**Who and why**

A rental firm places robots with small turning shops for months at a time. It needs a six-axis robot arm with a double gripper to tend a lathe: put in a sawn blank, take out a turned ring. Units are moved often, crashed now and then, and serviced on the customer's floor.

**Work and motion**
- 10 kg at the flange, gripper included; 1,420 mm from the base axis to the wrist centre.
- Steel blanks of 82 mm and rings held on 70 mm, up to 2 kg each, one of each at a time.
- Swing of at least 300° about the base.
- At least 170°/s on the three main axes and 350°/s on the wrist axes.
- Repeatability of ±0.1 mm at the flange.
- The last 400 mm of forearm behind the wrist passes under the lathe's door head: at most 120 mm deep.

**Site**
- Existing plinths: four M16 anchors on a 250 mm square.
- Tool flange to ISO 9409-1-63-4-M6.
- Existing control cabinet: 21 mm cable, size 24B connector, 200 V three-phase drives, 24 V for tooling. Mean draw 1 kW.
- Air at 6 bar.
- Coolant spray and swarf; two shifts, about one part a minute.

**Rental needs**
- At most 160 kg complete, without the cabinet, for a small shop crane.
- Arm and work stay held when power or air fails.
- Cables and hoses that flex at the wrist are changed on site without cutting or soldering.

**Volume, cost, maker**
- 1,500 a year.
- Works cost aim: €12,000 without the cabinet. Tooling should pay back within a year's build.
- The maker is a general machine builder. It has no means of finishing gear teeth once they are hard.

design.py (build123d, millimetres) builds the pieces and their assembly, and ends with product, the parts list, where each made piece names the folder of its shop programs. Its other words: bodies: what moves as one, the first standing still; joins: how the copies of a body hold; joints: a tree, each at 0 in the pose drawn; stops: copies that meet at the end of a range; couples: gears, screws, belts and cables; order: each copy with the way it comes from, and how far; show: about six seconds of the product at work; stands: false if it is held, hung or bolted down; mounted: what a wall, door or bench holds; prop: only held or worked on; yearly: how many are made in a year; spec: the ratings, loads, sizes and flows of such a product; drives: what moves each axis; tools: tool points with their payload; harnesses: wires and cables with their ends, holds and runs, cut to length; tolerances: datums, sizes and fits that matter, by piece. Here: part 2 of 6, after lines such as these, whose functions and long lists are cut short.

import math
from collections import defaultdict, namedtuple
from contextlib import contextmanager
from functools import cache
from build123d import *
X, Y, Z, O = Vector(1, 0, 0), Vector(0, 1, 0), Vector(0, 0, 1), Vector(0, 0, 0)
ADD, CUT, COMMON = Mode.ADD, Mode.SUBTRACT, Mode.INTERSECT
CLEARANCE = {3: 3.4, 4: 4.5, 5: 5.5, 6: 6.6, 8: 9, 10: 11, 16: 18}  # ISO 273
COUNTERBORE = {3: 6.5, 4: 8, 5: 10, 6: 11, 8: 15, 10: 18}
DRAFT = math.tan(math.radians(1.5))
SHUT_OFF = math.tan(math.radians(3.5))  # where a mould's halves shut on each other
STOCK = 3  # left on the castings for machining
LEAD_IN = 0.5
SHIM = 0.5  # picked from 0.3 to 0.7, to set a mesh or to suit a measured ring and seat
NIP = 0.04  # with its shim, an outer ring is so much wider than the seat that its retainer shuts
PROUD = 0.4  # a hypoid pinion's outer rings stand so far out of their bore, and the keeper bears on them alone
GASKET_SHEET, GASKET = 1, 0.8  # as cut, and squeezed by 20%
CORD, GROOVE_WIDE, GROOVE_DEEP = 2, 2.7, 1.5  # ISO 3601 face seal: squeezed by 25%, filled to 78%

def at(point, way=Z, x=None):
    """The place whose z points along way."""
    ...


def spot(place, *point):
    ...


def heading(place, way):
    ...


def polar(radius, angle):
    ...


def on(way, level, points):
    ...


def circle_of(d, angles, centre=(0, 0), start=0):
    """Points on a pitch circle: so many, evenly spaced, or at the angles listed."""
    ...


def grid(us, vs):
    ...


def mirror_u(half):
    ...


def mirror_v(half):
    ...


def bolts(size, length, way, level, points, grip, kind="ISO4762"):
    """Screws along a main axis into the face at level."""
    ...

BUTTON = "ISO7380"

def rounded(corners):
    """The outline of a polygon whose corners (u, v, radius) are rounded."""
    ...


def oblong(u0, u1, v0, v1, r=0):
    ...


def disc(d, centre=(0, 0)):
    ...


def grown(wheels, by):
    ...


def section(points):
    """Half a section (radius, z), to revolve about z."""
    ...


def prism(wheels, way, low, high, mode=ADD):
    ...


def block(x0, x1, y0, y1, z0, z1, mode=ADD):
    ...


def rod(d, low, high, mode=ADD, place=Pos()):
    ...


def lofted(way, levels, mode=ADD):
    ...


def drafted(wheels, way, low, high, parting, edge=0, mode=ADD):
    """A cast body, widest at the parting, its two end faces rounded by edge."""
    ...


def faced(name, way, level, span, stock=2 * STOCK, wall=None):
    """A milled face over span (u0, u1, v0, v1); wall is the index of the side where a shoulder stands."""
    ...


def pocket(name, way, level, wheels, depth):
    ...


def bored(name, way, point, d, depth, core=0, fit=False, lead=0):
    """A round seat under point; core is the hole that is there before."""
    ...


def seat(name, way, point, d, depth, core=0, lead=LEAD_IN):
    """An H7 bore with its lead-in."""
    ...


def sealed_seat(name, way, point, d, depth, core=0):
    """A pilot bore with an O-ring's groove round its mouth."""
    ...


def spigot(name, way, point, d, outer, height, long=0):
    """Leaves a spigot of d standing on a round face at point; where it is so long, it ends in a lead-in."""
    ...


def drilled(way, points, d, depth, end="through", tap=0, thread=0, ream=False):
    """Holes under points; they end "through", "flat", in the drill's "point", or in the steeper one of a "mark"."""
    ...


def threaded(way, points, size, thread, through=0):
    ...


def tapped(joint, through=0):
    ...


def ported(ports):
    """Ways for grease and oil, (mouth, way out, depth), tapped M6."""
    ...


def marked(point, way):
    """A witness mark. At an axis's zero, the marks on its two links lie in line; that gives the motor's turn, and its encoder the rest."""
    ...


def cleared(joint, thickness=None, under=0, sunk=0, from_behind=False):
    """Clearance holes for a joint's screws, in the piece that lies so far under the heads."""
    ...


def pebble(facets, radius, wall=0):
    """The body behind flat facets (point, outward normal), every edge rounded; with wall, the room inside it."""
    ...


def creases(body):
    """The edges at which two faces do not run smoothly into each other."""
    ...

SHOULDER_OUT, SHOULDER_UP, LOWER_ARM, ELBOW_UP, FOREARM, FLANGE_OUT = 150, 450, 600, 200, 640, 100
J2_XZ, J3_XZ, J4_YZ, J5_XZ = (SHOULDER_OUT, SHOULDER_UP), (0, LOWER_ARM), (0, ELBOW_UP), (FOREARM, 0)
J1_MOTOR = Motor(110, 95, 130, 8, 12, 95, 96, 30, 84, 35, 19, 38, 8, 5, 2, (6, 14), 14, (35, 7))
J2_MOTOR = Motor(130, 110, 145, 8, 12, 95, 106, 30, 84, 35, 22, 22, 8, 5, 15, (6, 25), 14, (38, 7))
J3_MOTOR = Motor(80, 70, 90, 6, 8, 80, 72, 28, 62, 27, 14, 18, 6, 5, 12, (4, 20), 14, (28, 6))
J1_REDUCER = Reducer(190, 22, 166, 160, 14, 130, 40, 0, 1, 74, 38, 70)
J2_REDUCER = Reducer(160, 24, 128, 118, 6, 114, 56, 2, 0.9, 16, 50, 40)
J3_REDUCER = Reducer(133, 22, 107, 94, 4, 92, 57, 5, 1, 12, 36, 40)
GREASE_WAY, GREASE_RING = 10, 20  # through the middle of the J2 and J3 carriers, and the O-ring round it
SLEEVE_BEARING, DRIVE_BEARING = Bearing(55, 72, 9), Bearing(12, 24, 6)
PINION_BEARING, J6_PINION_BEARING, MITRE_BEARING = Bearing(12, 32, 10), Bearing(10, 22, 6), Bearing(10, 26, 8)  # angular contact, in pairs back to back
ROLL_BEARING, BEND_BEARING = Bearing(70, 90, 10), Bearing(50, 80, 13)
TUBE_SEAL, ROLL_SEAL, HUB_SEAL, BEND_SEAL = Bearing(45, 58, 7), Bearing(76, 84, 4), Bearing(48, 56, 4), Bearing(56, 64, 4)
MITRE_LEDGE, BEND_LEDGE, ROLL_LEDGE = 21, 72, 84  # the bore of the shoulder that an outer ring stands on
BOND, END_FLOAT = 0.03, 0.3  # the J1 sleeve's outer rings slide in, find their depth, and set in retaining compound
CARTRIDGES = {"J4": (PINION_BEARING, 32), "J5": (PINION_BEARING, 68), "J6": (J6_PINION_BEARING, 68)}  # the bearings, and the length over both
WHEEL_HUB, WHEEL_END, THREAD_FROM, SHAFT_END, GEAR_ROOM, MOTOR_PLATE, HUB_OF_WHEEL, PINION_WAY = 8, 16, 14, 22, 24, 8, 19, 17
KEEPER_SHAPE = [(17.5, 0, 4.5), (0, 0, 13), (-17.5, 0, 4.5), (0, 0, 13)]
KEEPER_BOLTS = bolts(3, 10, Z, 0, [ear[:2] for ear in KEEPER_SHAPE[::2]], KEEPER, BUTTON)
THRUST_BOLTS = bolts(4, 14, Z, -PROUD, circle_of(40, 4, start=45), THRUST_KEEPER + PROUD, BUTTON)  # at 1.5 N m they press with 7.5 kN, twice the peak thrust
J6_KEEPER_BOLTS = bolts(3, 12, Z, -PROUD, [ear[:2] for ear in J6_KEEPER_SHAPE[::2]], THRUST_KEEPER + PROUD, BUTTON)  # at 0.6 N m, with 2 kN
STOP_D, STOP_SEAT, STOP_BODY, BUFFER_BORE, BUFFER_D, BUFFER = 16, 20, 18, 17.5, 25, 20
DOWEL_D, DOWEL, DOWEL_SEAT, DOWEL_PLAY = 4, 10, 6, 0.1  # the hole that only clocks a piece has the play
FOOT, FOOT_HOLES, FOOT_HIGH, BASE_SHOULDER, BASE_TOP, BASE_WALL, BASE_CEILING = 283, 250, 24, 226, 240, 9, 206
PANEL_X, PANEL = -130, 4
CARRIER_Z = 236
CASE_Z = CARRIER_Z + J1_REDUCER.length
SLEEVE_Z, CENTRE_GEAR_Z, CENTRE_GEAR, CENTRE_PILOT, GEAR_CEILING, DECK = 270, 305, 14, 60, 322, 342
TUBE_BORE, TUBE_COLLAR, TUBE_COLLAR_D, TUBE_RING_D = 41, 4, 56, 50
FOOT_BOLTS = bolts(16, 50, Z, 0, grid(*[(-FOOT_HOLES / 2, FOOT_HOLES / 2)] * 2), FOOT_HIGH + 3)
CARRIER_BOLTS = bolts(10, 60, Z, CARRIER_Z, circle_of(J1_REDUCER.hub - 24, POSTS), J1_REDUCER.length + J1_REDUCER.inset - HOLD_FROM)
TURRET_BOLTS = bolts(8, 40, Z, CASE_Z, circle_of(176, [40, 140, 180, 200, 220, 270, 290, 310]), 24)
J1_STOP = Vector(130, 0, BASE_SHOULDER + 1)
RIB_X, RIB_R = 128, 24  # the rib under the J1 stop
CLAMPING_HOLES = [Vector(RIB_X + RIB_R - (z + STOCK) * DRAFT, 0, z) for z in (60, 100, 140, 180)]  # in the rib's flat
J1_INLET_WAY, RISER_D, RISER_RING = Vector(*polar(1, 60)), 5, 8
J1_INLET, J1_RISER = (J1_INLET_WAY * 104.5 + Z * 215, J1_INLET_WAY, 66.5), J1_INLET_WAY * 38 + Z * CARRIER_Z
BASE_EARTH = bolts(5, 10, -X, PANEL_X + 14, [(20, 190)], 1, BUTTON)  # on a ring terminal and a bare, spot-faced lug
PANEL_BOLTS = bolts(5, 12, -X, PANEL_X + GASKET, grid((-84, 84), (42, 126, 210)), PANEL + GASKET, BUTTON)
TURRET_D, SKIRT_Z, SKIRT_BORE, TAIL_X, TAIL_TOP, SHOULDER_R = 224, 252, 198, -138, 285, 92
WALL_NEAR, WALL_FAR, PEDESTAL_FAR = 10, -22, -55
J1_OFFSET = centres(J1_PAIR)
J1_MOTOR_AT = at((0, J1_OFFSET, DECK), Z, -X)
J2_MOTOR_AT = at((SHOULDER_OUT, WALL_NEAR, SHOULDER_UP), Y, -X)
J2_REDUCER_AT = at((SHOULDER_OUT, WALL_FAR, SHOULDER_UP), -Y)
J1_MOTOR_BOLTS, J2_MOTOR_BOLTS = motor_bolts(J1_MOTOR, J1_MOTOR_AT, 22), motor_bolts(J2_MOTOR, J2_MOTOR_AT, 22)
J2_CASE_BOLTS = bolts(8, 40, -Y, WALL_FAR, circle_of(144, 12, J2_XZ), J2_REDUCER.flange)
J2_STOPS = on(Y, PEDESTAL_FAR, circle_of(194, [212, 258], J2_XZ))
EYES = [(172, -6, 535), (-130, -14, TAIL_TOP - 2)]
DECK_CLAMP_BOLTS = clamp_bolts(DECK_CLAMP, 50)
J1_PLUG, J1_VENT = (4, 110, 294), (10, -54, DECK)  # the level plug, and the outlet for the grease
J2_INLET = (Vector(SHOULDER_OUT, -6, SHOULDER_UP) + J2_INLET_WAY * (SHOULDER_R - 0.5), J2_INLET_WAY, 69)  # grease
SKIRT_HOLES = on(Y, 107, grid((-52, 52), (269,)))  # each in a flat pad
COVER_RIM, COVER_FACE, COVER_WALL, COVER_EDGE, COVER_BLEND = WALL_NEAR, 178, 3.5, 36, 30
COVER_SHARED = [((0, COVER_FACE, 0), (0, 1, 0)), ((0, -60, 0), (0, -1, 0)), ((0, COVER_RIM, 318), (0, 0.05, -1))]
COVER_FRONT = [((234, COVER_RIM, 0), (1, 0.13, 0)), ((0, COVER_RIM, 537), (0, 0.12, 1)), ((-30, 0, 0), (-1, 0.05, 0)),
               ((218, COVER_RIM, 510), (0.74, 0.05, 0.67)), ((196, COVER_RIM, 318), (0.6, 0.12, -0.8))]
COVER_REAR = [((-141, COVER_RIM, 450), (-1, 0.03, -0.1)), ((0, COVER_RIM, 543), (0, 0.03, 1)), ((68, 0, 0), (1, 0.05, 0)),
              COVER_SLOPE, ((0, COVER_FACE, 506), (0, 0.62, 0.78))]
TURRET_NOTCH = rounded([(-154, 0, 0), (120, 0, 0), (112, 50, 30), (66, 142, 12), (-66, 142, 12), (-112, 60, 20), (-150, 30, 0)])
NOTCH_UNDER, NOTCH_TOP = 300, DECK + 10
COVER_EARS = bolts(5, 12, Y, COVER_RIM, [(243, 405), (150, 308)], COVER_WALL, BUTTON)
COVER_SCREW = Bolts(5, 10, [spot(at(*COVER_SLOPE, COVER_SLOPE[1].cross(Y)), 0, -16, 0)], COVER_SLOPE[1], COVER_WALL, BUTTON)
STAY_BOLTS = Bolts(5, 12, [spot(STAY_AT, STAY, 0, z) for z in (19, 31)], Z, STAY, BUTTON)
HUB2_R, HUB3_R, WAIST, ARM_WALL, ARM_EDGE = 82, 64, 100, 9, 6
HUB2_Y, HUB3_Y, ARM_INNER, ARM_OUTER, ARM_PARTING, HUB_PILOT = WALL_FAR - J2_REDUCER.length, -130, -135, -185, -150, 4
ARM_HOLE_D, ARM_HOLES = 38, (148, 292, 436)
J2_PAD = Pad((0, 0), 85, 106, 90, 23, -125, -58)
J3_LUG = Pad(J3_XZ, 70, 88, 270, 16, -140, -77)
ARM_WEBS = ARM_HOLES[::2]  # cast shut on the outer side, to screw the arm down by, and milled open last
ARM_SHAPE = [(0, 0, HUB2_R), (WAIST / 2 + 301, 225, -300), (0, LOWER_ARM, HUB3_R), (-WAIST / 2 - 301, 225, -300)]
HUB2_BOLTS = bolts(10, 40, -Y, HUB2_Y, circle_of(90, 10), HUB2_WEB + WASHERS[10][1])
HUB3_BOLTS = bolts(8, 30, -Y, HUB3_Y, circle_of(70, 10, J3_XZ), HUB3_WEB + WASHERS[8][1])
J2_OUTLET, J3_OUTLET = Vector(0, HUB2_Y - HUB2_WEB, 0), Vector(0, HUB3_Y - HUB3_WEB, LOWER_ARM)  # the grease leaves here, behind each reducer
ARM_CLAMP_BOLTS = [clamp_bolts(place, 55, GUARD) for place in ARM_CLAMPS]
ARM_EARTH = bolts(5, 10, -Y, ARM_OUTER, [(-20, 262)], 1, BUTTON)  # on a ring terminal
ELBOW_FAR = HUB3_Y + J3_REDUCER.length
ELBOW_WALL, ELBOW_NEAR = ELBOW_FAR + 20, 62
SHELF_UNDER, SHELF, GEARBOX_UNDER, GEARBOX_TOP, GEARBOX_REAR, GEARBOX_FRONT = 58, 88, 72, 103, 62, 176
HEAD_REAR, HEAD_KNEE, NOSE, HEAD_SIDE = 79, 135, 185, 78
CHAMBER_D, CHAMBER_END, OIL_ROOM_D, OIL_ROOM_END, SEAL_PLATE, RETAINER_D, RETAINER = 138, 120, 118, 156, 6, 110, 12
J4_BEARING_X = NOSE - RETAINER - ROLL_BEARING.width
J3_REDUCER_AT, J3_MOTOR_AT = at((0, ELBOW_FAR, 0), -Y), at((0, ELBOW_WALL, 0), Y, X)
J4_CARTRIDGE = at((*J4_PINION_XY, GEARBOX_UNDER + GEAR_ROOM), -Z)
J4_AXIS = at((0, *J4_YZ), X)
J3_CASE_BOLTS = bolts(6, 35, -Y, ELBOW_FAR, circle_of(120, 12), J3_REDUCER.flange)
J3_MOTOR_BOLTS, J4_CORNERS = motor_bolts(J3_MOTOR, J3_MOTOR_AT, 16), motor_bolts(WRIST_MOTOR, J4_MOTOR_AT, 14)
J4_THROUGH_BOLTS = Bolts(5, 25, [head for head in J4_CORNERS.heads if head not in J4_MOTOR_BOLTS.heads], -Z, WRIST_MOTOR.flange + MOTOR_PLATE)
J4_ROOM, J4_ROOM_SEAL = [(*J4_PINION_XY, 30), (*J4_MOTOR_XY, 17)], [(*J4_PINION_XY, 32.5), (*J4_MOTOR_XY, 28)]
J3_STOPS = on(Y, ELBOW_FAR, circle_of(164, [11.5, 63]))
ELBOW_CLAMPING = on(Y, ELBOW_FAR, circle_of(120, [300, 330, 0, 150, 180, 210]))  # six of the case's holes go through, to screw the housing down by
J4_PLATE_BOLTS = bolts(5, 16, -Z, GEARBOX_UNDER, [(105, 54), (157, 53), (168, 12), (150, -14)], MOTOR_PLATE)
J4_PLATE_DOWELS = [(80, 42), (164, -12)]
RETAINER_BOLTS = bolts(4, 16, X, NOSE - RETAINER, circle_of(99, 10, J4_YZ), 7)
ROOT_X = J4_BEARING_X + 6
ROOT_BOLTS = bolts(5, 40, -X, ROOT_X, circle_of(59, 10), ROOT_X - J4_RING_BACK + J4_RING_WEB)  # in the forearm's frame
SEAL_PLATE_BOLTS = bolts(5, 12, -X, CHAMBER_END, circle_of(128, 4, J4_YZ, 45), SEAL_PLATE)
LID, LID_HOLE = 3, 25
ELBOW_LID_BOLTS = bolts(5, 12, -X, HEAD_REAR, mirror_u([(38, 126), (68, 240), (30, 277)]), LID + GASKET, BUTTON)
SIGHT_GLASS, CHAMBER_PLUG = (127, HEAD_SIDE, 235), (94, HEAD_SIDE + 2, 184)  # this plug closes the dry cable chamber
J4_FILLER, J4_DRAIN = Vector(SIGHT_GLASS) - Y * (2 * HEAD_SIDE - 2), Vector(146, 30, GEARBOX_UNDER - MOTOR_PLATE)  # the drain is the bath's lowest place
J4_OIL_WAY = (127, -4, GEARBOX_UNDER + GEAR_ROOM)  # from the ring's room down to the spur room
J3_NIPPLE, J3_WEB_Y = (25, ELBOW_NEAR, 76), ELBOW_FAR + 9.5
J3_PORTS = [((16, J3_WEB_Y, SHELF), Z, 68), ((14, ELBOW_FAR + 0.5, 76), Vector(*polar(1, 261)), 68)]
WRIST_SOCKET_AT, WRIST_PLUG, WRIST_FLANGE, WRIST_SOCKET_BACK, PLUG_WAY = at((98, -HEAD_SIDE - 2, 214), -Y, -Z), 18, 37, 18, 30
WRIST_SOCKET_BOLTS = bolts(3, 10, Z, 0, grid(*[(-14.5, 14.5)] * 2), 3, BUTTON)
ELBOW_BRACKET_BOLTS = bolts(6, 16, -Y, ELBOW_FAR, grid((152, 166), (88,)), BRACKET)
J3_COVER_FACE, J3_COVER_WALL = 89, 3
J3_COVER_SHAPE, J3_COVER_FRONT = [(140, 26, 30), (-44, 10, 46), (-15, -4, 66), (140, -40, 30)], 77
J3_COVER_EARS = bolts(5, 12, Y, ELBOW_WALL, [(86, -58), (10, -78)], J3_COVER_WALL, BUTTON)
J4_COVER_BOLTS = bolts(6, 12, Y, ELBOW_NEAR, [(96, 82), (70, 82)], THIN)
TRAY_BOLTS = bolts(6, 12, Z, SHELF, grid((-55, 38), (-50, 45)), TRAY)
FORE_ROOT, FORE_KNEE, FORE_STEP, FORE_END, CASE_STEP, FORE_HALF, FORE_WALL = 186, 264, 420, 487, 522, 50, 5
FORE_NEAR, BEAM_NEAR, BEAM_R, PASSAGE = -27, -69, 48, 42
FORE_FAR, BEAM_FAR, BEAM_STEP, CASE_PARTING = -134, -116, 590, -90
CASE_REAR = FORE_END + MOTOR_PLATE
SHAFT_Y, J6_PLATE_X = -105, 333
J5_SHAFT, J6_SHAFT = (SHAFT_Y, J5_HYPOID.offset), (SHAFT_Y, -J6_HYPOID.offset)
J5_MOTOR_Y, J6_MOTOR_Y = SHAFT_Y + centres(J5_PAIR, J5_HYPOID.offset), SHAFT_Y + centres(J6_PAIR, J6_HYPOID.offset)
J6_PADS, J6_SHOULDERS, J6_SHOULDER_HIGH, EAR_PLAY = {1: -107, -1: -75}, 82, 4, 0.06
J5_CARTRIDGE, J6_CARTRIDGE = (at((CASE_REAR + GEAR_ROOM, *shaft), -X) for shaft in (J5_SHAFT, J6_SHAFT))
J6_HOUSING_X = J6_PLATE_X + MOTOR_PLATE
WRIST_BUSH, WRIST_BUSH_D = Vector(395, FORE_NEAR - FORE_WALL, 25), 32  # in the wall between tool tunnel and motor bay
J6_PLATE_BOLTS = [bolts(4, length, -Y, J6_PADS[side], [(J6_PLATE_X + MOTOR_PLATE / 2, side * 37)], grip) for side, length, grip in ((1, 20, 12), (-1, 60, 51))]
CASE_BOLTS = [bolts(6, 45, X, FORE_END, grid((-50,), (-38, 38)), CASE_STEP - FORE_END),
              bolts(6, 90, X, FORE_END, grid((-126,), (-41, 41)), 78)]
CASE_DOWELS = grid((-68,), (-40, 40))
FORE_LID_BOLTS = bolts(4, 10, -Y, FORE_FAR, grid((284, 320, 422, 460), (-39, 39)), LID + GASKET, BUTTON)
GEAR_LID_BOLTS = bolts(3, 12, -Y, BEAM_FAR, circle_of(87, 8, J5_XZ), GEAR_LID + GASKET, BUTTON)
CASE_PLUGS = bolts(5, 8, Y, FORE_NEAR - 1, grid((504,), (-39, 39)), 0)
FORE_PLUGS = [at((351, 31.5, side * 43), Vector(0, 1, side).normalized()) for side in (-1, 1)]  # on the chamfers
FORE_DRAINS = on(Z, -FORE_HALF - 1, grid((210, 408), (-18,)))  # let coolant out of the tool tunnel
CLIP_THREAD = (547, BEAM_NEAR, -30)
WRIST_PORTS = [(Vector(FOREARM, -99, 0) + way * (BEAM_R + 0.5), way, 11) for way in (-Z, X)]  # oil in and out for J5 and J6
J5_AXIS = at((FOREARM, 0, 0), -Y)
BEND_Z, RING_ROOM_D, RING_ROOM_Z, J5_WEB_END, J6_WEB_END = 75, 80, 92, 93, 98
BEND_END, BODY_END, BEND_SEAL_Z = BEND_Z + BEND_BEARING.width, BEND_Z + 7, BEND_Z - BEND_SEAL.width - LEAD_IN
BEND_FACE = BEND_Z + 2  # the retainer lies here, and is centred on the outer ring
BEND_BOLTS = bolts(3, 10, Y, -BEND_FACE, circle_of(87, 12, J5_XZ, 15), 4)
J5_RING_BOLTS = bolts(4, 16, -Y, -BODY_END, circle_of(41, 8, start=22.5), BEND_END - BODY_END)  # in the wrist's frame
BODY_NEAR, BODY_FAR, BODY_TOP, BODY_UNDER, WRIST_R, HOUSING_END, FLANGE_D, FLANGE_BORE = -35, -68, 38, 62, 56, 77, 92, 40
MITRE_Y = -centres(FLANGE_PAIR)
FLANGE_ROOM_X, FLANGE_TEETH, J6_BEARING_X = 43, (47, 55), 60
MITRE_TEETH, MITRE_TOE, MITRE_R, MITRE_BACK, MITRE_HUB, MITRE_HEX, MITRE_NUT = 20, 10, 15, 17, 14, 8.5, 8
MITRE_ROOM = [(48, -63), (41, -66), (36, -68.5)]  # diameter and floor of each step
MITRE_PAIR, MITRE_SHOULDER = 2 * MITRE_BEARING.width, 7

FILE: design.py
PINION_END, PINION_HEX = MITRE_TOE - 5.5 - FLANGE_ROOM_X, MITRE_TOE + 2.5 - FLANGE_ROOM_X  # the flange pinion's thread, along its cartridge
MITRE_CARTRIDGE = at((FLANGE_ROOM_X, MITRE_Y, 0), X, Z)
J6_AXIS = at(O, X)
BODY_ROOF = [(-47, 0, 24), (-29, 40, 10)]
WRIST_LID_AT = at((0, BODY_NEAR, 0), Y, X)
WRIST_LID_SHAPE = rounded(mirror_v([(-46, 0, 24), (-28.5, 39, 10), (34, 48, 3)]))
WRIST_LID_BOLTS = bolts(3, 10, Y, BODY_NEAR, mirror_v([(-39, 0), (-23, 33), (27, 41)]), LID + GASKET)
WRIST_RING = [(0, 0, WRIST_R), (BODY_FAR + 12, 43, 12), (BODY_FAR + 12, -43, 12)]
RING_BOSSES = circle_of(101, [-30, 30])
J6_BEARING_BOLTS = bolts(4, 16, X, BODY_UNDER, RING_BOSSES + circle_of(101, [-90, 90]) + grid((-52,), (-40, 40)), 8)
# The bearing housing swings on a dowel; an eccentric pin sets the flange pair's backlash before its screws are drawn tight
RING_PIVOT, RING_SETTER = on(X, BODY_UNDER, grid((-27,), (-48, 48)))
SETTER_D, SETTER_THROW = 8, 0.3
FLANGE_GEAR_END = J6_BEARING_X + 4.5
FLANGE_BOLTS = bolts(4, 30, Z, FLANGE_GEAR_END - FLANGE_OUT, circle_of(56, 8, start=22.5), 23)  # in the tool's frame

# ---------------------------------------------------------------- double gripper

HUB_FLANGE_D, HUB_FLANGE, HUB_D, HUB_LONG, HUB_BORE, HUB_CENTRE, HUB_FLAT = 106, 10, 70, 76, 20, 39, 24
TOOL_BOLTS = bolts(6, 16, Z, 0, circle_of(63, 4, start=45), 6)  # ISO 9409-1-63-4-M6
TOOL_PIN = (-31.5, 0, 0)
SPREAD, DROOP, ADAPTER_D, ADAPTER = 60, 10, 62, 21
ADAPTER_SEAT, RUN_OUT_D, RUN_OUT = 18, 30, 28  # each seat runs out through the hub's end, so that no thin lip stands there
FLATS = [Pos(0, 0, HUB_CENTRE) * Rot(0, 0, side * SPREAD) * Rot(0, 90 - DROOP, 0) * Pos(0, 0, HUB_FLAT) for side in (-1, 1)]
ADAPTER_BOLTS = bolts(5, 20, Z, 0, grid((-13, 13), (-10, 10)), 13)
GRIPPER_D, GRIPPER, GRIPPER_PILOT, JAW_WIDE, JAW_TOP, STROKE, GRIP_D = 72, 42, 16, 14, 43, 4, 70
GRIPPER_BOLTS = bolts(5, 45, Z, 0, circle_of(52, 3, start=60), 36)
JAW_SHUT = -1  # a jaw meets the work this far before its stop
JAW_OPEN = JAW_SHUT + STROKE
FINGER_BASE, FINGER, BLANK_D = 9, 22, 82  # the second gripper takes the sawn blank
SLEEVE_D, SLEEVE, SERRATION = 6, 4, 2  # two centring sleeves place each finger, and V grooves of this pitch cross its face
FINGER_BOLTS = bolts(4, 12, Z, JAW_TOP, grid((19, 29), (0,)), 4.8)
SENSOR_SEATS = [Rot(0, 0, turn) * Pos(0, GRIPPER_D / 2 - 3) for turn in (0, 180)]
SENSOR_BOLT = bolts(3, 10, Y, 0, [(0, 25)], 6, BUTTON)
GRIPPER_PORTS = [at((*polar(GRIPPER_D / 2 - 1, a), 24), Vector(*polar(1, a)), -Z) for a in (168, 192)]

# ---------------------------------------------------------------- castings
# Each has a skin (the outside as cast, with its machining stock) and a room (what the core leaves).


def base_plan(rear, rear_half, radius):
    return [(0, 0, radius), (rear + 14, rear_half - 14, 14), (rear + 14, 14 - rear_half, 14)]


BASE_PLANS = [(0, base_plan(PANEL_X - 8, 101, 122)), (BASE_SHOULDER, base_plan(PANEL_X - 2, 95, 104))]
BASE_WINDOW = oblong(-75, 75, 46, 200, 6)


@cache
def base_skin():
    half, waist = FOOT / 2, 124
    lug = [(waist, 70, 30), (half, 100, 14), (half, half, 16), (100, half, 14), (70, waist, 30)]
    foot = rounded([(*tuple(Vector(u, v).rotate(Axis.Z, a))[:2], r) for a in (0, 90, 180, 270) for u, v, r in lug])
    with BuildPart() as p:
        lofted(Z, BASE_PLANS)
        fillet(p.edges().group_by(Axis.Z)[-1], 5)
        drafted(disc(196), Z, BASE_SHOULDER - 8, BASE_TOP + STOCK, 0)
        fillet(p.edges(Select.NEW), 5)
        drafted(foot, Z, -STOCK, FOOT_HIGH + 2, -STOCK, 3)
        drafted(grown(BASE_PLANS[0][1], 0.5), Z, -STOCK, 6, -STOCK)
        drafted([(RIB_X, -8, RIB_R), (RIB_X, 8, RIB_R), (70, 0, 36)], Z, -STOCK, J1_STOP.Z + STOCK, -STOCK, 3)
        for angle in (-45, 45):  # gussets to the front feet
            with BuildPart(mode=Mode.PRIVATE) as gusset:
                lofted(Z, [(20, [(152, 0, 8), (90, 0, 9)]), (150, [(104, 0, 5), (90, 0, 6)])])
            add(gusset.part.rotate(Axis.Z, angle))
            fillet(p.edges(Select.NEW), 5)
    return p.part


@cache
def base_room():
    with BuildPart() as p:
        lofted(Z, [(level - 2 * STOCK, grown(plan, -BASE_WALL)) for level, plan in BASE_PLANS])
        block(PANEL_X + 16, 200, -200, 200, -20, BASE_CEILING, COMMON)
        fillet(p.edges().group_by(Axis.Z)[-1], 8)
        prism(BASE_WINDOW, X, PANEL_X - 12, PANEL_X + 20)
        rod(44, BASE_CEILING - 5, BASE_TOP + 2 * STOCK)
        lug, = BASE_EARTH.below(BASE_EARTH.grip)
        prism([(lug.Y, lug.Z, 9), (lug.Y, BASE_CEILING + 4, 12)], X, lug.X - 2, lug.X + 16, CUT)
    return p.part


def stop_seats(way, points):
    for point in points:
        seat("stop pin", way, point, STOP_D, STOP_SEAT + 1)


def make_base():
    with BuildPart() as p:
        add(base_skin())
        add(base_room(), mode=CUT)
        faced("sole", -Z, 0, (-145, 155, -145, 145))
        cleared(FOOT_BOLTS, from_behind=True)
        faced("top", Z, BASE_TOP, (-100, 100, -100, 100))
        seat("reducer pilot", Z, (0, 0, BASE_TOP), J1_REDUCER.hub, BASE_TOP - CARRIER_Z, core=42)
        seat("tube seat", Z, (0, 0, CARRIER_Z), TUBE_COLLAR_D, TUBE_COLLAR, core=42)
        tapped(CARRIER_BOLTS)
        bored("O-ring seat", Z, J1_RISER, RISER_RING + 2 * CORD, GROOVE_DEEP)
        drilled(Z, [J1_RISER], RISER_D, CARRIER_Z - J1_INLET[0].Z + 3, "point")
        ported([J1_INLET])
        faced("stop seat", Z, J1_STOP.Z, (104, 150, -36, 36), STOCK + 1, wall=0)
        stop_seats(Z, [J1_STOP])
        drilled(Z, FOOT_BOLTS.heads, 34, 3, "flat")
        faced("panel face", -X, PANEL_X + GASKET, (-105, 105, 30, BASE_SHOULDER + 2), 10, wall=2)
        tapped(PANEL_BOLTS)
        lug, = BASE_EARTH.below(BASE_EARTH.grip)
        pocket("earth face", -X, lug.X - STOCK, [(lug.Y, lug.Z, 8), (lug.Y, lug.Z - 12, 12)], STOCK)
        tapped(BASE_EARTH)
        drilled(X, [hole + X for hole in CLAMPING_HOLES], 8, 52)  # to screw it down by while the panel face is milled
        marked((0, -97.5, 235), -Y)
    return p.part


@cache
def turret_skin():
    raw_deck, ear_a, ear_b = DECK + 2 * STOCK, *[(p.X, p.Z, 12) for p in COVER_EARS.heads]
    wall = [(*J2_XZ, SHOULDER_R), (52, 335, 8), (95, 285, 10), ear_b, ear_a]
    with BuildPart() as p:
        rod(TURRET_D, SKIRT_Z - 10, raw_deck + 5)
        drafted(oblong(-130, 130, SKIRT_Z - 2 * STOCK + 0.5, raw_deck - 0.5, 5), Y, -115, 115, 0, mode=COMMON)
        with BuildPart(mode=Mode.PRIVATE) as pad:  # under the J1 motor
            drafted(oblong(-61, 61, 270, raw_deck, 5), Y, 0, J1_OFFSET + 57, 0)
            split(bisect_by=Plane((0, J1_OFFSET + 57, 322), z_dir=(0, 0.6, -0.8)), keep=Keep.BOTTOM)
        add(pad.part)
        drafted(wall, Y, WALL_FAR - STOCK, WALL_NEAR + STOCK, 0, 5)
        drafted([(68, 398, 19), (54, 335, 8), (92, 292, 12), (131, 354, 19)], Y, PEDESTAL_FAR - STOCK, 4, 0, 3)
        drafted([(120, 365, 10), (72, 365, 10), (72, 330, 10), (100, 338, 8)], Y, 5, 40, 0, 4)
        fillet(p.edges(Select.NEW), 3)
        drafted(oblong(TAIL_X, -60, SKIRT_Z + 1, TAIL_TOP, 8), Y, -135, 32, 0, 4)
        fillet(p.edges(Select.NEW), 5)
        drafted(oblong(TAIL_X + 0.5, -114, 229, 262, 3), Y, -8.5, 8.5, 0, 2)  # J1 stop lug
        for hole in SKIRT_HOLES:
            drafted(oblong(hole.X - 13, hole.X + 13, SKIRT_Z + 2, 286, 4), Y, 85, hole.Y, 0, 2)
    return p.part


@cache
def turret_room():
    pinion = at((0, J1_OFFSET, 0), Z, -Y)
    with BuildPart() as p:
        rod(SKIRT_BORE, SKIRT_Z - 12, CASE_Z - STOCK)
        rod(J1_REDUCER.pilot - 2 * STOCK, CASE_Z - STOCK, CASE_Z + 13)
        rod(140, CASE_Z, GEAR_CEILING)
        rod(42, GEAR_CEILING, DECK + 10)
        rod(52, CENTRE_GEAR_Z - 4, DECK + 10, place=pinion)
        rod(36, CENTRE_GEAR_Z - 9, CENTRE_GEAR_Z, place=pinion)
    return p.part


def make_turret():
    bearing_top = GEAR_CEILING + SLEEVE_BEARING.width
    with BuildPart() as p:
        add(turret_skin())
        add(turret_room(), mode=CUT)
        bored("skirt", -Z, (0, 0, SKIRT_Z - 6), TURRET_D + 3, 6, core=SKIRT_BORE - 4)
        bored("reducer face", -Z, (0, 0, CASE_Z - 4), SKIRT_BORE - 3, 4, core=150)
        sealed_seat("reducer pilot", -Z, (0, 0, CASE_Z), J1_REDUCER.pilot, 16, core=138)
        seat("sleeve bearing", -Z, (0, 0, GEAR_CEILING), SLEEVE_BEARING.outer + BOND, SLEEVE_BEARING.width + END_FLOAT, core=40)
        bored("bearing relief", -Z, (0, 0, bearing_top), 66, 1, core=40)
        seat("tube seal", -Z, (0, 0, bearing_top + 1), TUBE_SEAL.outer, TUBE_SEAL.width, core=40)
        faced("deck", Z, DECK, (-115, 40, -115, 140), 7, wall=1)
        pocket("motor pad", Z, DECK + 7, oblong(15, 57, 23.5, 150, 15), 7)
        bored("cable way", Z, (0, 0, DECK), 48, 4, core=40, lead=1)
        sealed_seat("J1 motor pilot", Z, J1_MOTOR_AT.position, J1_MOTOR.pilot, J1_MOTOR.spigot + 1, core=50)
        tapped(J1_MOTOR_BOLTS)
        tapped(DECK_CLAMP_BOLTS)
        tapped(STAY_BOLTS)
        cleared(TURRET_BOLTS, sunk=DECK + 7 - TURRET_BOLTS.heads[0].Z, from_behind=True)
        for eye in EYES:
            bored("eye's seat", Z, Vector(eye) + Z * 9, 30, 9)
            threaded(Z, [eye], 8, 15)
        faced("J2 motor face", Y, WALL_NEAR, (40, 260, 378, 545), 4, wall=2)
        pocket("cover seat", Y, WALL_NEAR + 4, [(125, 314, 12), (150, 290, 12), (255, 385, 12), (165, 385, 12)], 4)
        sealed_seat("J2 motor pilot", Y, J2_MOTOR_AT.position, J2_MOTOR.pilot, J2_MOTOR.spigot + 1)
        bored("J2 input", Y, spot(J2_MOTOR_AT, 0, 0, -6), 50, WALL_NEAR - WALL_FAR - 10)
        tapped(J2_MOTOR_BOLTS)
        tapped(COVER_EARS)
        pocket("stop seats", -Y, PEDESTAL_FAR - 4, [(p.X, p.Z, 24) for p in J2_STOPS], 4)
        bored("J2 reducer face", -Y, spot(J2_REDUCER_AT, 0, 0, 37), J2_REDUCER.outer + 4, 37)
        sealed_seat("J2 reducer pilot", -Y, J2_REDUCER_AT.position, J2_REDUCER.pilot, J2_REDUCER.inset + 1)
        tapped(J2_CASE_BOLTS)
        stop_seats(-Y, J2_STOPS)
        drilled(Y, [Vector(J1_PLUG) + Y * 20], 18, 20, "flat")
        threaded(Y, [J1_PLUG], 10, 10, through=44)
        threaded(Z, [J1_VENT], 10, 10, through=DECK - GEAR_CEILING)
        ported([J2_INLET])
        threaded(Y, SKIRT_HOLES, 6, 10)
        marked((0, -TURRET_D / 2, SKIRT_Z + 5), -Y)
        marked((SHOULDER_OUT, -15, SHOULDER_UP + SHOULDER_R - 0.5), Z)
    return p.part


def arm_side(wall=0):
    """The lower arm seen from the front, (y, z): it leans out from the shoulder and runs straight to the elbow."""
    hub2, hub3, outer = HUB2_Y + HUB_PILOT - 8, HUB3_Y + HUB_PILOT - 5, ARM_OUTER - STOCK
    return grown(rounded([(hub2, -120, 20), (hub2, 62, 60), (ARM_INNER, 190, 150), (ARM_INNER, 480, 200), (hub3, 540, 200), (hub3, 700, 20),
                          (-172, 700, 20), (-172, 540, 150), (outer, 450, 150), (outer, 150, 150), (-162, 40, 150), (-162, -120, 20)]), -wall)


def curved_pad(centre, inner, outer, middle, half, low, high):
    """A stop pad that curves round a hub of the lower arm."""
    wedge = rounded([(*p, 3) for d, sides in ((inner, (1, -1)), (3 * outer, (-1, 1))) for p in circle_of(d, [middle + s * half for s in sides], centre)])
    with BuildPart() as pad:
        drafted(disc(2 * outer, centre), Y, low, high, low, 3)
        drafted(wedge, Y, low, high + 1, low, mode=COMMON)
        drafted(disc(2 * inner, centre), Y, low - 1, high + 1, high + 1, mode=CUT)
    add(pad.part)


def bolt_wells():
    """The hollows behind the two hubs."""
    with BuildPart(mode=Mode.PRIVATE) as p:
        for floor, d in ((J2_OUTLET, 123), (J3_OUTLET, 97)):
            drafted(disc(d, (0, floor.Z)), Y, -195, floor.Y - 4, -195, 2)
    return p.solids()


@cache
def lower_arm_skin():
    with BuildPart() as p:
        drafted(ARM_SHAPE, Y, -200, -70, ARM_PARTING)
        prism(arm_side(), X, -100, 100, COMMON)
        flanks = [f for f in p.faces() if abs(f.normal_at().Y) < 0.1]
        fillet([e for e in p.edges() if sum(e in f.edges() for f in flanks) == 1], ARM_EDGE)
        drafted(disc(140), Y, -110, HUB2_Y + HUB_PILOT + STOCK, ARM_PARTING)
        fillet(p.edges(Select.NEW), 4)
        drafted(disc(110, J3_XZ), Y, -145, HUB3_Y + HUB_PILOT + STOCK, ARM_PARTING)
        fillet(p.edges(Select.NEW), 3)
        curved_pad(*J2_PAD)
        curved_pad(*J3_LUG)
        drafted(oblong(-16, 16, -HUB2_R - 4, -70, 3), Y, ARM_PARTING - 4, ARM_PARTING + 15, ARM_PARTING)  # the gate's pad
        for well in bolt_wells():
            add(well, mode=CUT)
    return p.part


@cache
def lower_arm_room():
    with BuildPart() as p:
        prism(grown(ARM_SHAPE, -ARM_WALL - 1), Y, ARM_OUTER + ARM_WALL, -70)
        prism(arm_side(ARM_WALL), X, -100, 100, COMMON)
        prism(disc(2 * HUB2_R - 16), Y, -200, -60, CUT)
        prism(disc(2 * HUB3_R - 10, J3_XZ), Y, -200, -60, CUT)
        for z in ARM_HOLES:
            prism(disc(ARM_HOLE_D, (0, z)), Y, ARM_PARTING if z in ARM_WEBS else ARM_OUTER - 6, -100)
    return p.part


def make_lower_arm():
    with BuildPart() as p:
        add(lower_arm_skin())
        add(lower_arm_room(), mode=CUT)
        for floor, y, reducer, joint, well in ((J2_OUTLET, HUB2_Y, J2_REDUCER, HUB2_BOLTS, 114), (J3_OUTLET, HUB3_Y, J3_REDUCER, HUB3_BOLTS, 88)):
            z, web = floor.Z, y - floor.Y
            bored("hub face", Y, (0, y + HUB_PILOT + 4, z), well + 28, 4)
            seat("carrier pilot", Y, (0, y + HUB_PILOT, z), reducer.hub, HUB_PILOT)
            bored("O-ring seat", Y, (0, y, z), GREASE_RING + 2 * CORD, GROOVE_DEEP)
            bored("bolt face", -Y, floor - Y * 5, well, 5, lead=1.5 * (floor is J3_OUTLET))  # no chamfer mill reaches into J2's well
            drilled(Y, joint.below(joint.grip), CLEARANCE[joint.size], web + 5)
            threaded(-Y, [floor], 6, 10, through=web)
        marked((0, -66, 104.5), Z)
        marked((10, -85, LOWER_ARM - 86), -Z)
        pocket("gate pad", Y, ARM_PARTING + 17, oblong(-28, 28, -HUB2_R - 25, -HUB2_R - 1, 11), 23)
        pocket("clamp face", -Y, ARM_OUTER - 4, oblong(-64, 64, 110, 490, 11), 4)
        for z in ARM_WEBS:
            bored("web", -Y, (0, ARM_OUTER, z), ARM_HOLE_D, ARM_WALL + 2)
        for joint in (*ARM_CLAMP_BOLTS, ARM_EARTH):
            tapped(joint, through=ARM_WALL)
    return p.part


def head_section(side, top, flat_low, flat_high, under, ridge):
    """The eight-sided head round J4, (y, z), with a ridge for draft."""
    return rounded(mirror_u([(0, under - 1, 200), (ridge, under, 12), (side, flat_low, 12), (side, flat_high, 12), (ridge, top, 12), (0, top + 1, 200)]))


ELBOW_WALL_SHAPE = [(-44, 10, 46), (-15, -4, 66), (10, -76, 10), (86, -60, 10), (83, 14, 18), (70, 80, 8), (-58, 80, 8), (-75, 58, -8)]


@cache
def elbow_skin():
    head, nose = head_section(HEAD_SIDE, 288, 172, 245, 120, 34), head_section(59, 258, 175, 228, 142, 26)
    with BuildPart() as p:
        lofted(X, [(HEAD_REAR - 8, head), (HEAD_KNEE, head), (NOSE + 6, nose)])
        drafted(oblong(HEAD_REAR - 20, 158, 85, 185, 16), Y, -53, 53, 0, 12)  # neck
        fillet(p.edges(Select.NEW), 5)
        drafted(oblong(HEAD_REAR - 12, 128, 270, 296, 4), Y, -32, 32, 0, 2)  # equipment pad
        drafted(oblong(HEAD_REAR - 12, 104, 174, 243, 4), Y, 60, HEAD_SIDE + 3, 0, 2)  # side pad
        drafted(oblong(HEAD_REAR - 12, 118, 193, 235, 4), Y, WRIST_SOCKET_AT.position.Y - STOCK, -60, 0, 2)  # the wrist socket's pad
        drafted(disc(32, SIGHT_GLASS[::2]), Y, 50, HEAD_SIDE + 2, 0, 1)
        drafted(oblong(HEAD_REAR - 5, NOSE + 4, 60, 320, 5), Y, -90, 90, 0, mode=COMMON)
        drafted(oblong(GEARBOX_REAR, GEARBOX_FRONT + 1, GEARBOX_UNDER - 4, GEARBOX_TOP + 1, 8), Y, ELBOW_FAR - 2, ELBOW_NEAR + 2, 0, 4)
        fillet(p.edges(Select.NEW), 5)
        drafted(oblong(-71, GEARBOX_REAR + 7, SHELF_UNDER, SHELF + 4, 7), Y, ELBOW_FAR - 2.5, ELBOW_NEAR - 4, 0, 3)
        drafted(ELBOW_WALL_SHAPE, Y, ELBOW_FAR - STOCK, ELBOW_WALL + STOCK, 0, 4)
        for x in (-46, 5, 25, 50):  # bosses along the shelf
            drafted([(x, 78, 9), (x, 69, 9)], Y, 50, ELBOW_NEAR + 1.5, 0, 2)
    return p.part


@cache
def elbow_room():
    with BuildPart() as p:
        rod(CHAMBER_D - 2 * STOCK, HEAD_REAR - 10, CHAMBER_END - STOCK, place=J4_AXIS)
        rod(OIL_ROOM_D, HEAD_REAR, OIL_ROOM_END, place=J4_AXIS)
        rod(78, HEAD_REAR, NOSE + 10, place=J4_AXIS)
    return p.part


def dowel_holes(way, points, depth, end="through"):
    for point, play in zip(points, (0, DOWEL_PLAY)):
        drilled(way, [point], DOWEL_D + play, depth, end, ream=True)


def cartridge_bore(place, bearing, length, reach, d=PINION_WAY, proud=0):
    """The seat of a pinion's two bearings, and the way on for its head."""
    way, shoulder = heading(place, Z), spot(place, 0, 0, -length)
    seat("pinion bearings", way, spot(place, 0, 0, -proud), bearing.outer, length - proud)
    if bearing is PINION_BEARING:
        drilled(way, [shoulder], 21, 1, "flat")  # clears the inner ring
    drilled(way, [shoulder], d, reach, "flat")


def make_elbow_housing():
    along = lambda x: (x, *J4_YZ)
    with BuildPart() as p:
        add(elbow_skin())
        add(elbow_room(), mode=CUT)
        faced("reducer face", -Y, ELBOW_FAR, (-95, 180, -90, GEARBOX_TOP + 3), 4, wall=3)
        sealed_seat("reducer pilot", -Y, J3_REDUCER_AT.position, J3_REDUCER.pilot, J3_REDUCER.inset + 1)
        bored("J3 input", -Y, spot(J3_REDUCER_AT, 0, 0, -5), 56, 11)
        drilled(-Y, ELBOW_CLAMPING, 5, ELBOW_WALL + STOCK - ELBOW_FAR)
        for joint in (J3_CASE_BOLTS, ELBOW_BRACKET_BOLTS):
            tapped(joint)
        stop_seats(-Y, J3_STOPS)
        faced("socket pad", -Y, WRIST_SOCKET_AT.position.Y, (70, 120, 190, 238), STOCK + 1)
        bored("plug way", -Y, WRIST_SOCKET_AT.position, PLUG_WAY, 22)
        tapped(WRIST_SOCKET_BOLTS.seen_from(WRIST_SOCKET_AT.inverse()))
        faced("motor face", Y, ELBOW_WALL, (-95, 105, -90, SHELF_UNDER - 1), 4, wall=3)
        sealed_seat("J3 motor pilot", Y, J3_MOTOR_AT.position, J3_MOTOR.pilot, J3_MOTOR.spigot + 1)
        tapped(J3_MOTOR_BOLTS)
        tapped(J3_COVER_EARS)
        faced("cover face", Y, ELBOW_NEAR, (-75, 180, 50, GEARBOX_TOP + 3), 3, wall=3)
        pocket("sunk panel", Y, ELBOW_NEAR, oblong(115, 160, 81, 97, 4.5), 1.5)
        tapped(J4_COVER_BOLTS)
        threaded(Y, on(Y, ELBOW_NEAR, grid((-46, 5), (69,))), 6, 10)
        ported([(J3_NIPPLE, Y, 69), *J3_PORTS])
        drilled(Y, [Vector(SIGHT_GLASS) + Y * 3], 26, 3, "flat")
        threaded(Y, [SIGHT_GLASS], 12, 12, through=36)
        drilled(Y, [Vector(CHAMBER_PLUG) + Y * 2], 18, 2, "flat")
        threaded(Y, [CHAMBER_PLUG], 10, 16, through=16)
        drilled(-Y, [J4_FILLER - Y * 3], 18, 3, "flat")
        threaded(-Y, [J4_FILLER], 10, 11, through=32)
        threaded(Y, [(92, HEAD_SIDE + 3, 232)], 6, 8)
        faced("box seat", Z, SHELF, (-75, GEARBOX_REAR - 4, -80, 70), 5, wall=1)
        tapped(TRAY_BOLTS)
        pocket("motor plate seat", -Z, SHELF_UNDER, oblong(GEARBOX_REAR + 3, 190, -38, 76, 10), GEARBOX_UNDER - SHELF_UNDER)
        pocket("spur room", -Z, GEARBOX_UNDER, J4_ROOM, GEAR_ROOM + PROUD)
        cartridge_bore(J4_CARTRIDGE, *CARTRIDGES["J4"], 27, proud=PROUD)
        tapped(THRUST_BOLTS.seen_from(J4_CARTRIDGE.inverse()))
        drilled(-Z, [J4_OIL_WAY], 6, 47)
        for joint in (J4_PLATE_BOLTS, J4_THROUGH_BOLTS):
            tapped(joint)
        drilled(-Z, on(Z, GEARBOX_UNDER, J4_PLATE_DOWELS), DOWEL_D, 8, "point", ream=True)
        faced("rear face", -X, HEAD_REAR, (-85, 85, GEARBOX_TOP + 2, 300), 9, wall=2)
        seat("cable chamber", -X, along(HEAD_REAR), CHAMBER_D, CHAMBER_END - HEAD_REAR, core=OIL_ROOM_D - 2)
        tapped(SEAL_PLATE_BOLTS)
        tapped(ELBOW_LID_BOLTS)
        faced("nose", X, NOSE, (-65, 65, 135, 265))
        seat("retainer", X, along(NOSE), RETAINER_D, RETAINER, core=76)
        seat("J4 bearing", X, along(NOSE - RETAINER), ROLL_BEARING.outer, ROLL_BEARING.width + SHIM - NIP, core=76)
        bored("shoulder", X, along(J4_BEARING_X), ROLL_LEDGE, J4_BEARING_X - OIL_ROOM_END + 1, core=76)
        tapped(RETAINER_BOLTS)
        marked((10, -65, -86), -Z)
        marked((NOSE, 0, ELBOW_UP + 58.5), X)
    return p.part


def fore_section(near, near_flat, near_top, far, far_flat, far_top, wall=0):
    """The forearm's chamfered box, (y, z)."""
    high = lambda y: FORE_HALF + 0.5 - abs(y) * DRAFT
    corners = [(near, near_flat, 6), (near_top, high(near_top), 6), (0, high(0), 100), (far_top, high(far_top), 6), (far, far_flat, 6)]
    return grown(rounded(mirror_v(corners)), -wall)


FORE_SIDE = (FORE_FAR - STOCK, 43, FORE_FAR + 2)
FORE_ROWS = [(FORE_ROOT - 3, (50, 21, 21, -50, 21, -21)), (FORE_KNEE, (45, 28, 24, *FORE_SIDE)), (FORE_END + 6, (35, 44, 29, *FORE_SIDE))]


@cache
def forearm_skin():
    with BuildPart() as p:
        lofted(X, [(x, fore_section(*row)) for x, row in FORE_ROWS])
        drafted(oblong(FORE_ROOT - 2.9, FORE_END + 5.5, -80, 80, 5), Y, FORE_FAR - 8, 60, 0, mode=COMMON)
        boss = ROLL_SEAL.bore / 2 + STOCK
        revolve(J6_AXIS * section([(0, ROOT_X - STOCK - 1), (boss, ROOT_X - STOCK + 1), (boss, FORE_ROOT), (0, FORE_ROOT)]), Axis.X)
    return p.part


def forearm_hollow(y0, y1):
    lofted(X, [(x + 4, fore_section(*row, FORE_WALL + 0.5)) for x, row in FORE_ROWS])
    block(FORE_ROOT + 16, FORE_STEP - 6, y0, y1, -60, 60, COMMON)


@cache
def forearm_bay():
    """The closed room of the J5 and J6 motors."""
    inner, outside = FORE_HALF - FORE_WALL - 3, FORE_FAR - 13
    with BuildPart() as p:
        forearm_hollow(outside, FORE_NEAR - FORE_WALL)
        prism(oblong(FORE_KNEE + 7, FORE_END + 20, -inner, inner, 6), Y, FORE_FAR - 8, FORE_NEAR - FORE_WALL)
        for side, pad in J6_PADS.items():  # what stays for the screws
            rib = lambda x0, x1, depth: oblong(x0, x1, *sorted((side * depth, side * 60)), 4)
            for x in sorted({head.X for head in FORE_LID_BOLTS.heads}):
                prism(rib(x - 6, x + 6, 34), Y, outside, FORE_FAR + 16, CUT)
            prism(rib(J6_PLATE_X - 4, J6_HOUSING_X - 0.5, 33), Y, pad - J6_SHOULDER_HIGH, pad + 18, CUT)
            prism(rib(FORE_END - 22, FORE_END + 30, 32), Y, outside, FORE_NEAR, CUT)
    return p.part

@cache
def forearm_tunnel():
    """The tool lines' way from J4 to the step; a wall parts it from the motors."""
    bore, mouth = PASSAGE / 2, FORE_ROOT + 16
    with BuildPart() as p:
        forearm_hollow(FORE_NEAR, 60)
        prism(disc(PASSAGE), X, ROOT_X - 10, FORE_STEP + 5)
        revolve(J6_AXIS * section([(0, mouth - 12), (bore, mouth - 12), (bore + 1, mouth - 5), (bore + 5, mouth + 1), (0, mouth + 1)]), Axis.X)  # bell mouth
        prism(oblong(FORE_STEP, FORE_END + 30, FORE_NEAR, 70, 3), Z, -60, 60)  # the step where the tool lines come out
    return p.part


def make_forearm():
    with BuildPart() as p:
        add(forearm_skin())
        add(forearm_bay(), mode=CUT)
        add(forearm_tunnel(), mode=CUT)
        faced("root", -X, ROOT_X, (-43, 43, -43, 43), 4)
        spigot("bearing pilot", -X, (FORE_ROOT, 0, 0), ROLL_BEARING.bore, 120, FORE_ROOT - ROOT_X + 1, FORE_ROOT - ROOT_X)
        tapped(ROOT_BOLTS)
        faced("lid face", -Y, FORE_FAR, (FORE_KNEE - 10, FORE_END + 8, -50, 50), 4)
        tapped(FORE_LID_BOLTS)
        for (side, pad), joint in zip(J6_PADS.items(), J6_PLATE_BOLTS):
            span = sorted((side * 22, side * J6_SHOULDERS / 2))
            pocket("J6 drive pad", -Y, pad - J6_SHOULDER_HIGH - 1, oblong(J6_PLATE_X - 6.5, J6_HOUSING_X + 8, *span, 6.5), J6_SHOULDER_HIGH + 1)
            tapped(joint)
        bored("plug way", -Y, WRIST_BUSH, WRIST_BUSH_D, FORE_WALL + 1)
        faced("front face", X, FORE_END, (FORE_FAR - 5, -20, -52, 52))
        for joint in CASE_BOLTS:
            tapped(joint)
        dowel_holes(X, on(X, FORE_END, CASE_DOWELS), 8, "point")
        for plug in FORE_PLUGS:
            threaded(heading(plug, Z), [spot(plug, 0, 0, 2)], 8, 9, through=9)
        drilled(-Z, FORE_DRAINS, 6, 8)
        marked((FORE_ROOT + 6, 0, FORE_HALF), Z)
    return p.part


@cache
def gear_case_skin():
    with BuildPart() as p:
        drafted([(*J5_XZ, BEAM_R + 1), (CASE_REAR - 1, 46, 4), (CASE_REAR - 1, -46, 4)], Y, FORE_FAR, FORE_NEAR, CASE_PARTING, 2)
        prism(rounded([(CASE_STEP + 4, BEAM_NEAR + 2, 3), (720, BEAM_NEAR + 2, 0), (720, 0, 0), (CASE_STEP + 1, 0, 0)]), Z, -60, 60, CUT)
        prism(rounded([(BEAM_STEP + 3, BEAM_FAR - 2, 3), (720, BEAM_FAR - 2, 0), (720, FORE_FAR - 12, 0), (BEAM_STEP + 2, FORE_FAR - 12, 0)]), Z, -60, 60, CUT)
        for side in (-1, 1):  # the beam's chamfers run out before the hub
            bevel = lambda depth: rounded([(-60, side * (42 - depth * 1.5), 0), (-60, side * 60, 0), (-72 - depth, side * 60, 0)])
            lofted(X, [(CASE_STEP + 5, bevel(14)), (575, bevel(14)), (625, bevel(1))], CUT)
    return p.part


def make_wrist_gear_case():
    outward = lambda z: spot(J5_AXIS, 0, 0, z)
    with BuildPart() as p:
        add(gear_case_skin())
        faced("lid face", -Y, BEAM_FAR, (BEAM_STEP, 695, -52, 52), BEAM_FAR - FORE_FAR + 1, wall=0)
        bored("ring room", -Y, outward(-BEAM_FAR), RING_ROOM_D, -BEAM_FAR - RING_ROOM_Z)
        tapped(GEAR_LID_BOLTS)
        faced("wrist face", Y, BEAM_NEAR, (CASE_STEP, 695, -52, 52), 43, wall=0)
        pocket("retainer's seat", Y, BEAM_NEAR, rounded(mirror_v([(FOREARM - 70, 0, BEAM_R + 1), (FOREARM - 12, 58, 11), (FOREARM + 54, 58, 11)])), BEND_FACE + BEAM_NEAR)
        seat("J5 bearing", Y, outward(BEND_FACE), BEND_BEARING.outer, BEND_END + SHIM - NIP - BEND_FACE)
        bored("shoulder", Y, outward(BEND_END), BEND_LEDGE, RING_ROOM_Z - BEND_END + 1)
        tapped(BEND_BOLTS)
        ported(WRIST_PORTS)
        drilled(Y, CASE_PLUGS.below(-2), 11, 2, "flat")
        tapped(CASE_PLUGS)
        faced("rear face", -X, CASE_REAR, (FORE_FAR - 3, -24, -52, 52))
        pocket("spur room", -X, CASE_REAR, [(J5_MOTOR_Y, 0, 20), (*J5_SHAFT, 25), (*J6_SHAFT, 20.5)], GEAR_ROOM + PROUD)
        for axis, place, joint in (("J5", J5_CARTRIDGE, THRUST_BOLTS), ("J6", J6_CARTRIDGE, J6_KEEPER_BOLTS)):
            cartridge_bore(place, *CARTRIDGES[axis], 24, proud=PROUD)
            tapped(joint.seen_from(place.inverse()))
        sunk = BEAM_STEP - CASE_BOLTS[1].heads[0].X
        drilled(X, CASE_BOLTS[1].below(-sunk), COUNTERBORE[6], sunk, "flat")
        threaded(Y, [CLIP_THREAD], 4, 7)
        marked((FOREARM, -BEND_FACE - 4, BEAM_R + 0.5), Z)
        for joint in CASE_BOLTS:
            cleared(joint, joint.grip - MOTOR_PLATE, from_behind=True)
        drilled(-X, on(X, CASE_REAR, CASE_DOWELS), DOWEL_D, 8, "point", ream=True)
    return p.part


@cache
def wrist_body_skin():
    ring = rounded(mirror_v([(55, 24, 12), (24, 55, 12), (MITRE_Y, 57, 40), (BODY_FAR - 2, 54, 6)]))
    with BuildPart() as p:
        prism(ring, X, BODY_TOP - 6, BODY_UNDER + 6)
        lofted(X, [(BODY_TOP - 6, grown(ring[:], -5.5)), (BODY_TOP + 8, grown(ring, 1)), (BODY_UNDER + 8, grown(ring, 1))], COMMON)
        for centre in RING_BOSSES:
            lofted(X, [(BODY_TOP + 3, disc(9, centre)), (BODY_TOP + 10, disc(19, centre)), (BODY_UNDER + 6, disc(19, centre))])
        drafted(oblong(BODY_TOP - 4, BODY_UNDER + 5, -70, 70, 4), Y, -80, 60, MITRE_Y, mode=COMMON)
        drafted(rounded(mirror_v([*BODY_ROOF, (55, 52, 4)])), Y, BODY_FAR - 2.5, BODY_NEAR + 2, MITRE_Y, 3)
        drafted(disc(BEND_SEAL.bore + 6), Y, -BODY_END - 2, -60, MITRE_Y)
    return p.part


def make_wrist_body():
    with BuildPart() as p:
        add(wrist_body_skin())
        faced("hub end", -Y, -BODY_END, (-32, 32, -32, 32), 3)
        spigot("bearing pilot", -Y, (0, BODY_FAR, 0), BEND_BEARING.bore, 184, BODY_END + BODY_FAR + 1, BODY_END + BODY_FAR)
        tapped(J5_RING_BOLTS)
        faced("top", -X, BODY_TOP, (BODY_NEAR, 60, -60, 60), 5, wall=0)
        faced("lid face", Y, BODY_NEAR, (-50, BODY_TOP - 4.5, -56, 56), 3, wall=1)
        for (_, top), (d, floor) in zip([(0, BODY_NEAR), *MITRE_ROOM], MITRE_ROOM):
            bored("mitre room", Y, (0, top, 0), d, top - floor)
        bored("mitre way", -Y, (0, -BODY_END, 0), 2 * MITRE_R + 2, BODY_END + BODY_FAR + 1, lead=LEAD_IN)
        tapped(WRIST_LID_BOLTS)
        faced("underside", X, BODY_UNDER, (-72, 58, -60, 60))
        bored("J6 bearing's recess", X, (BODY_UNDER, 0, 0), ROLL_BEARING.outer + 2 * SETTER_THROW, BODY_UNDER - J6_BEARING_X, lead=LEAD_IN)
        bored("gear room", X, (J6_BEARING_X, 0, 0), 85, J6_BEARING_X - FLANGE_ROOM_X)
        seat("gear seal", X, (FLANGE_ROOM_X, 0, 0), HUB_SEAL.outer, HUB_SEAL.width)
        bored("seal's shoulder", X, (FLANGE_ROOM_X - HUB_SEAL.width, 0, 0), HUB_SEAL.bore + 3, 2)
        pocket("pinion room", X, BODY_UNDER, [(MITRE_Y - v, u, r + 1) for u, v, r in KEEPER_SHAPE], BODY_UNDER - FLANGE_ROOM_X)
        cartridge_bore(MITRE_CARTRIDGE, MITRE_BEARING, MITRE_PAIR + SHIM - NIP, 7.5, MITRE_LEDGE)
        tapped(KEEPER_BOLTS.seen_from(MITRE_CARTRIDGE.inverse()))
        tapped(J6_BEARING_BOLTS)
        drilled(X, [RING_PIVOT, RING_SETTER], DOWEL_D, 8, "point", ream=True)
        marked((0, BODY_FAR + 5, 44), Z)
    return p.part


# ---------------------------------------------------------------- moulded covers


@cache
def turret_cover_body(wall=0):
    """A hump over the J2 motor and a higher, chamfered one over the J1 motor, blended where they meet."""
    with BuildPart() as p:
        add(pebble(COVER_SHARED + COVER_FRONT, COVER_EDGE, wall))
        add(pebble(COVER_SHARED + COVER_REAR, COVER_EDGE, wall))
        split(bisect_by=Plane((0, COVER_RIM, 0), z_dir=Y))
        fillet([e for e in creases(p.part) if e.center().Y > COVER_RIM + 1], COVER_BLEND + wall)
    return p.part


def ears(joint, roots):
    """Screw ears on a cover's rim."""
    for head, root in zip(joint.heads, roots):
        drafted([(head.X, head.Z, 8), (*root, 11)], Y, head.Y - joint.grip, head.Y, head.Y - joint.grip)
    cleared(joint)


def turret_cover_notch():
    """Clears the turret. Every side leans, so that the mould can part along its edge."""
    with BuildPart() as p:
        prism(TURRET_NOTCH, Z, NOTCH_UNDER, DECK + 20)
        for z, side in ((NOTCH_UNDER, -1), (NOTCH_TOP, 1)):
            split(bisect_by=Plane((0, COVER_RIM, z), z_dir=(0, SHUT_OFF, side)), keep=Keep.BOTTOM)
    return p.part


def turret_cover_moulding():
    with BuildPart() as p:
        add(turret_cover_body())
        ears(COVER_EARS, [(225, 405), (150, 326)])
        add(turret_cover_body(COVER_WALL), mode=CUT)
        add(turret_cover_notch(), mode=CUT)
    return p.part


def make_turret_cover():
    with BuildPart() as p:
        add(turret_cover_moulding())
        cleared(COVER_SCREW)  # across the pull, so drilled after moulding
    return p.part


@cache
def j3_cover_body(wall=0):
    with BuildPart() as p:
        drafted(grown(J3_COVER_SHAPE, -wall), Y, ELBOW_WALL, J3_COVER_FACE - wall, ELBOW_WALL, 20 - wall)
        split(bisect_by=Plane((J3_COVER_FRONT - wall, ELBOW_WALL, 0), z_dir=(1, DRAFT, 0)), keep=Keep.BOTTOM)
        fillet([e for e in p.faces().sort_by(Axis.X)[-1].edges() if e.center().Y > ELBOW_WALL + 1], 1.5 * J3_COVER_WALL - wall)
    return p.part
